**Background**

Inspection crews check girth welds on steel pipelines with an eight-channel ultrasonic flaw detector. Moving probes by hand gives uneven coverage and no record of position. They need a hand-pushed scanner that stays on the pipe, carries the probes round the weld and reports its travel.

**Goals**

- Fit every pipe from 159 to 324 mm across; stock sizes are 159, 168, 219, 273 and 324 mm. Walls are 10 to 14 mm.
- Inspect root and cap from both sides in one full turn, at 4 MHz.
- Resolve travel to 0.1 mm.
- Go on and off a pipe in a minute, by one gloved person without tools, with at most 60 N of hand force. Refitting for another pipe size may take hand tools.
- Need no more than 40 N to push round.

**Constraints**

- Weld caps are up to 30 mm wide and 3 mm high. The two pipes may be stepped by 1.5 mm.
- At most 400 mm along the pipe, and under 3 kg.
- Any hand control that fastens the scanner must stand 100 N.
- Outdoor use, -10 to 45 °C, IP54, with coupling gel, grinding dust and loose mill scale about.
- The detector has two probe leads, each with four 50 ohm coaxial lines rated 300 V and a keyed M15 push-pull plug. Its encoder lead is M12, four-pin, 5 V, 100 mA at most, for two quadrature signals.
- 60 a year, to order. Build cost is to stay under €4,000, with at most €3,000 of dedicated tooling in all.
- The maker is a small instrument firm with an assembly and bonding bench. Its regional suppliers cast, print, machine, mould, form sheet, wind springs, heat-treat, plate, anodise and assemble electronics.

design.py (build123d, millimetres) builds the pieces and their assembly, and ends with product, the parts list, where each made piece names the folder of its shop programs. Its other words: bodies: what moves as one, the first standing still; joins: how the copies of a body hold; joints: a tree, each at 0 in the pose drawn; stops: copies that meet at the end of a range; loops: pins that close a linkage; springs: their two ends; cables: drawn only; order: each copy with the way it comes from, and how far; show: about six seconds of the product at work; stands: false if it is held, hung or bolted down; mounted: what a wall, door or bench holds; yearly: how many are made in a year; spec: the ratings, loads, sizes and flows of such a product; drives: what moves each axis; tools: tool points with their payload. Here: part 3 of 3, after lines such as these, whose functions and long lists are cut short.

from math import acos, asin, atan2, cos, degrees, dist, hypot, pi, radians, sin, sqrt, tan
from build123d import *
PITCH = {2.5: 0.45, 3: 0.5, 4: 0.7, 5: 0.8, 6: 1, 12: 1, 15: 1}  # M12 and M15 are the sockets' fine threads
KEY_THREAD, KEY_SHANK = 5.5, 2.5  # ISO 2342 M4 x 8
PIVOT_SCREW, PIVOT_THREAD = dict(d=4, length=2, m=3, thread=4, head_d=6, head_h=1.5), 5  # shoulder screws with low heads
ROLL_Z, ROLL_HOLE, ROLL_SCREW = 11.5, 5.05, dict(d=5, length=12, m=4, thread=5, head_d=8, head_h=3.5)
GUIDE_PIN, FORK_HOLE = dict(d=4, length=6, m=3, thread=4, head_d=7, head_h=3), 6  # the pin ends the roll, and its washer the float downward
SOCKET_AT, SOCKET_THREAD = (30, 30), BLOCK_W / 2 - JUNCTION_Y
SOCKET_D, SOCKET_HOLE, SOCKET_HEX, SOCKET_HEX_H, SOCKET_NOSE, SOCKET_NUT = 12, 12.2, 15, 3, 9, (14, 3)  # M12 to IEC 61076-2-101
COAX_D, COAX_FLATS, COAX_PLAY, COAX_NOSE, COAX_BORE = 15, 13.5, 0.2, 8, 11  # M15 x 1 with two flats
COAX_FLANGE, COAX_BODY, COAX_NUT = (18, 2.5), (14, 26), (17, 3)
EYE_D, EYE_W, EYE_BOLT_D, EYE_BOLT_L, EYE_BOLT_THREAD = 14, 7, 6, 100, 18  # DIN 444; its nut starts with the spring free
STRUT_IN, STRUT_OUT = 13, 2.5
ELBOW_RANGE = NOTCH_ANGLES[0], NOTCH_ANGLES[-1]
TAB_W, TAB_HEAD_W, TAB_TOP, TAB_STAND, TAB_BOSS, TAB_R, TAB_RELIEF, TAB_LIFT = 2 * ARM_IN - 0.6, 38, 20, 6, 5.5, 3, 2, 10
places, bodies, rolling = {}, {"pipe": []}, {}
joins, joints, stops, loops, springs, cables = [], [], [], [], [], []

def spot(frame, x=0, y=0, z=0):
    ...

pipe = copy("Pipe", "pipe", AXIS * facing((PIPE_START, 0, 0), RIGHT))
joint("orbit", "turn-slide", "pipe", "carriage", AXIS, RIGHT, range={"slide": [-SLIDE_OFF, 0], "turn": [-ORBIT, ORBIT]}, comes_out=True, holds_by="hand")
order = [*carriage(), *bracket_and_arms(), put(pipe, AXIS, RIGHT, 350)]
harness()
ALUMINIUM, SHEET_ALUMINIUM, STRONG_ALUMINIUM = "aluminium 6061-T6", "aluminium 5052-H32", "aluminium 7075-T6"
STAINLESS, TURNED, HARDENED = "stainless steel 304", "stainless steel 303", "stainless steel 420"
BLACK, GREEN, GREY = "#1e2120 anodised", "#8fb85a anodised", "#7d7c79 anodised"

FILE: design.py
MADE = [
    (ALUMINIUM, BLACK, ["Housing", "Centre frame", "Slide", "End cap", "End block", "Mount plate", "Saddle", "Spring guide", "Rocker", "Left probe case", "Right probe case"]),
    (ALUMINIUM, "aluminium", ["Encoder arm", "Grip"]),
    (STRONG_ALUMINIUM, "aluminium", ["Band wheel"]),
    (STRONG_ALUMINIUM, GREY, ["Lever plate", "Upper arm plate"]),  # light, as they hang on the pipe
    (HARDENED, "steel", ["Bracket plate", "Lower arm plate"]),  # for the stop horns and the elbow's notches
    (HARDENED, "stainless steel", ["Tab", "Band axle", "Crank pin"]),
    (SHEET_ALUMINIUM, BLACK, ["Junction lid", "Socket angle"]),
    (SHEET_ALUMINIUM, GREEN, ["Scale"]),
    (STAINLESS, "stainless steel", ["Left fork", "Right fork", "Outer tube", "Inner tube"]),
    ("stainless spring steel 301", "stainless steel", ["Tab spring", "Float spring", "Encoder spring"]),
    (TURNED, "stainless steel", ["Carriage axle", "Bearing spacer", "Encoder shaft", "Encoder wheel", "Saddle spacer", "Link spacer", "Arm spacer", "Arm pin", "Stop stud", "Trunnion", "Axle collar"]),
    ("acetal (POM)", "black plastic", ["Carriage wheel"]),
    ("acrylic", "clear", ["Wedge", "Shoe"]),
    ("brass C360", "brass", ["Spool", "Eye ring"]),
    ("phosphor bronze", "bronze", ["Pivot bush", "Shoulder bush"]),
    ("spring steel", "black paint", ["Strut spring"]),
    ("rubber NBR", "black rubber", ["Junction gasket"]),
    ("FR4", "green plastic", ["Encoder board", "Junction board"]),
]


def thread(male, m, start, end):
    return {"male": male, "d": m, "pitch": PITCH[m], "from": list(start), "to": list(end)}


A2 = {"finish": "stainless steel", "material": STAINLESS}
BOUGHT = {
    "Pipe": {"bought": "steel pipe 273 x 9, a sample with a dressed girth weld", "material": "mild steel S235", "finish": "#5a5553 paint", "prop": True},
    **{f"Bearing {side} ring": {"bought": "BEARING 685", "material": HARDENED, "finish": "stainless steel"} for side in ("inner", "outer")},
    **{f"Button screw {size}": {"bought": f"ISO7380 {size}", **A2} for size in ("M2.5x6", "M3x8", "M3x10", "M3x12")},
    **{f"Button screw {size}, thread lock": {"bought": f"ISO7380 {size}", **A2} for size in ("M4x6", "M4x10")},
    **{f"Cap screw {size}, thread lock": {"bought": f"ISO4762 {size}", **A2} for size in ("M4x12", "M4x16", "M4x40")},
    **{f"Cap screw {size}": {"bought": f"ISO4762 {size}", **A2} for size in ("M3x4", "M3x6", "M5x20")},
    "Brass screw M3x12": {"bought": "ISO7380 M3x12", "material": "brass C360", "finish": "brass"},
    "Thumb screw": {"bought": "knurled thumb screw DIN 464 M4x10", **A2, "threads": [thread(True, 4, (0, 0, 0), (0, 0, -10))]},
    **{f"{name}, thread lock": {"bought": "shoulder screw {d} x {length}, M{m}, ground, head {head_d} x {head_h}".format(**size), **A2, "threads": [thread(True, size["m"], (0, 0, 0), (0, 0, -size["thread"]))]}
       for name, size in (("Pivot screw", PIVOT_SCREW), ("Roll screw", ROLL_SCREW), ("Guide pin", GUIDE_PIN))},
    "Eye bolt": {"bought": "eye bolt DIN 444 M6x100", **A2, "threads": [thread(True, 6, (EYE_BOLT_L - EYE_BOLT_THREAD, 0, 0), (EYE_BOLT_L, 0, 0))]},
    "Axle nut, thread lock": {"bought": "ISO4032 M5", **A2},
    "Lock nut M6": {"bought": "ISO7040 M6", **A2},
    "Washer M4": {"bought": "ISO7089 M4", **A2},
    "Nylon washer": {"bought": "sealing washer of nylon, 3.2 x 7 x 1", "material": "PA6", "finish": "black plastic"},
    "Seat washer": {"bought": "large washer ISO 7093 M6", **A2},
    "Stop screw, thread lock": {"bought": "slotted headless screw with shank ISO 2342 M4x8", **A2, "threads": [thread(True, 4, (0, 0, 0), (0, 0, -KEY_THREAD))]},
    "Dowel 4x12": {"bought": "ISO2338 4x12", **A2},
    "Dowel 4x20": {"bought": "ISO2338 4x20", **A2},
    "Piezo element": {"bought": "piezoceramic ultrasonic element 7 x 7, 4 MHz, with backing and coaxial lead", "finish": "dark grey plastic", "grams": 0.8},
    "Cable boot": {"bought": "cable sleeve 6.5 x 8.5 x 10", "material": "rubber NBR", "finish": "black rubber"},  # the cable is bonded into it
    "Encoder magnet": {"bought": "MAGNET 6x3"},  # magnetised across its diameter
    "Probe potting": {"bought": "filled polyurethane resin that damps sound", "finish": "black plastic", "grams": 8},
    "Sensor potting": {"bought": "polyurethane potting resin", "finish": "black plastic", "grams": 1.2},
    "Lead seal": {"bought": "neutral silicone sealant", "material": "silicone", "finish": "black rubber"},
    "Probe socket": {"bought": "push-pull panel socket M15 x 1 with cable collet, keyed, four coaxial contacts of 50 ohms, 300 V, IP67", "finish": "chrome", "grams": 24, "threads": [thread(True, COAX_D, (0, 0, 0), (0, 0, COAX_NOSE))]},
    "Probe socket nut": {"bought": "panel nut M15 x 1", "material": "brass C360", "finish": "chrome", "threads": [thread(False, COAX_D, (0, 0, 0), (0, 0, COAX_NUT[1]))]},
    # Its nose has the same thread, for the plug of the flaw detector's encoder cable
    "Instrument socket": {"bought": "panel socket M12, 4 pins, keyed, IP67, 4 A, with sealing ring and solder pins", "finish": "chrome", "grams": 9, "threads": [thread(True, SOCKET_D, (0, 0, 0), (0, 0, -SOCKET_THREAD))]},
    "Socket nut": {"bought": "panel nut M12 x 1", "material": "brass C360", "finish": "chrome", "threads": [thread(False, SOCKET_D, (0, 0, 0), (0, 0, SOCKET_NUT[1]))]},
}
PIECES = {name: {"folder": name.lower().replace(" ", "_"), "material": material, "finish": finish} for material, finish, names in MADE for name in names} | BOUGHT


def scene(seconds, lever=0, strut=0, turn=0, **settings):
    move = {"orbit.turn": turn, "orbit.slide": 0, "front lever": lever, "front strut": strut}
    return {"move": move | {name.replace("_", " "): value for name, value in settings.items()}, "seconds": seconds}


RISING, OVER_CENTRE, OPEN = (11, -1.9), (32, -2.5), (117, STRUT_OUT)

SHOW = [
    scene(0.1, *RISING),
    scene(0.15, *OVER_CENTRE),
    scene(0.6, *OPEN, front_tab=TAB_LIFT, left_float=2.5, right_float=2.5, left_pitch=-2.5, right_pitch=-2.5),
    scene(0.6, *OPEN, front_elbow=ELBOW_RANGE[0], left_spacing=15, right_spacing=15),
    scene(0.4, *OPEN, front_elbow=0),
    scene(0.6, *OVER_CENTRE, front_tab=0, left_float=0, right_float=0, left_pitch=0, right_pitch=0),
    scene(0.15, *RISING),
    scene(0.1),
    scene(4, turn=360, **{wheel: round(360 * turns) for wheel, turns in rolling.items()}) | {"steady": True},
]

product = {
    "name": "Pipe ultrasonic inspection scanner",
    "yearly": 60,
    "pieces": PIECES,
    "bodies": bodies,
    "joins": joins,
    "joints": joints,
    "stops": stops,
    "loops": loops,
    "drives": [],  # it is pushed by hand
    "tools": [{"on": shoe, "at": spot(place), "payload_kg": 0.05} for shoe, place in zip(("Shoe-1", "Shoe-2"), places["Shoe"])],
    "springs": springs,
    # There is no motor, brake, fan or stop button. The flaw detector is a unit of its own; its cables end at the three sockets.
    # 5 V, 100 mA at most: instrument socket, fuse and clamp on the junction board, four wires, encoder board (15 mA).
    # Encoder A and B: two of those wires back to the junction board, and on to the instrument socket.
    # Eight channels, with pulses of about 100 V and no steady current: two probe sockets, and a cable of four coaxial leads from each to its block. They touch no board, and share no return with the encoder.
    # The couplant is gel, brushed on beforehand. The two front rows hear each other through the wall, so the instrument sees where coupling is lost.
    "cables": cables,
    "order": order,
    "show": SHOW,
    "stands": False,
    "mounted": [pipe],
    "spec": {
        "grams": 2200,
        "volts": 5,
        "watts": 0.1,
        "ip": 54,
        "use": "outdoor",
        "celsius": [-10, 45],
        "loads": [{"joint": f"{arm} lever", "newtons": 100} for arm in ("front", "rear")],
    },
}
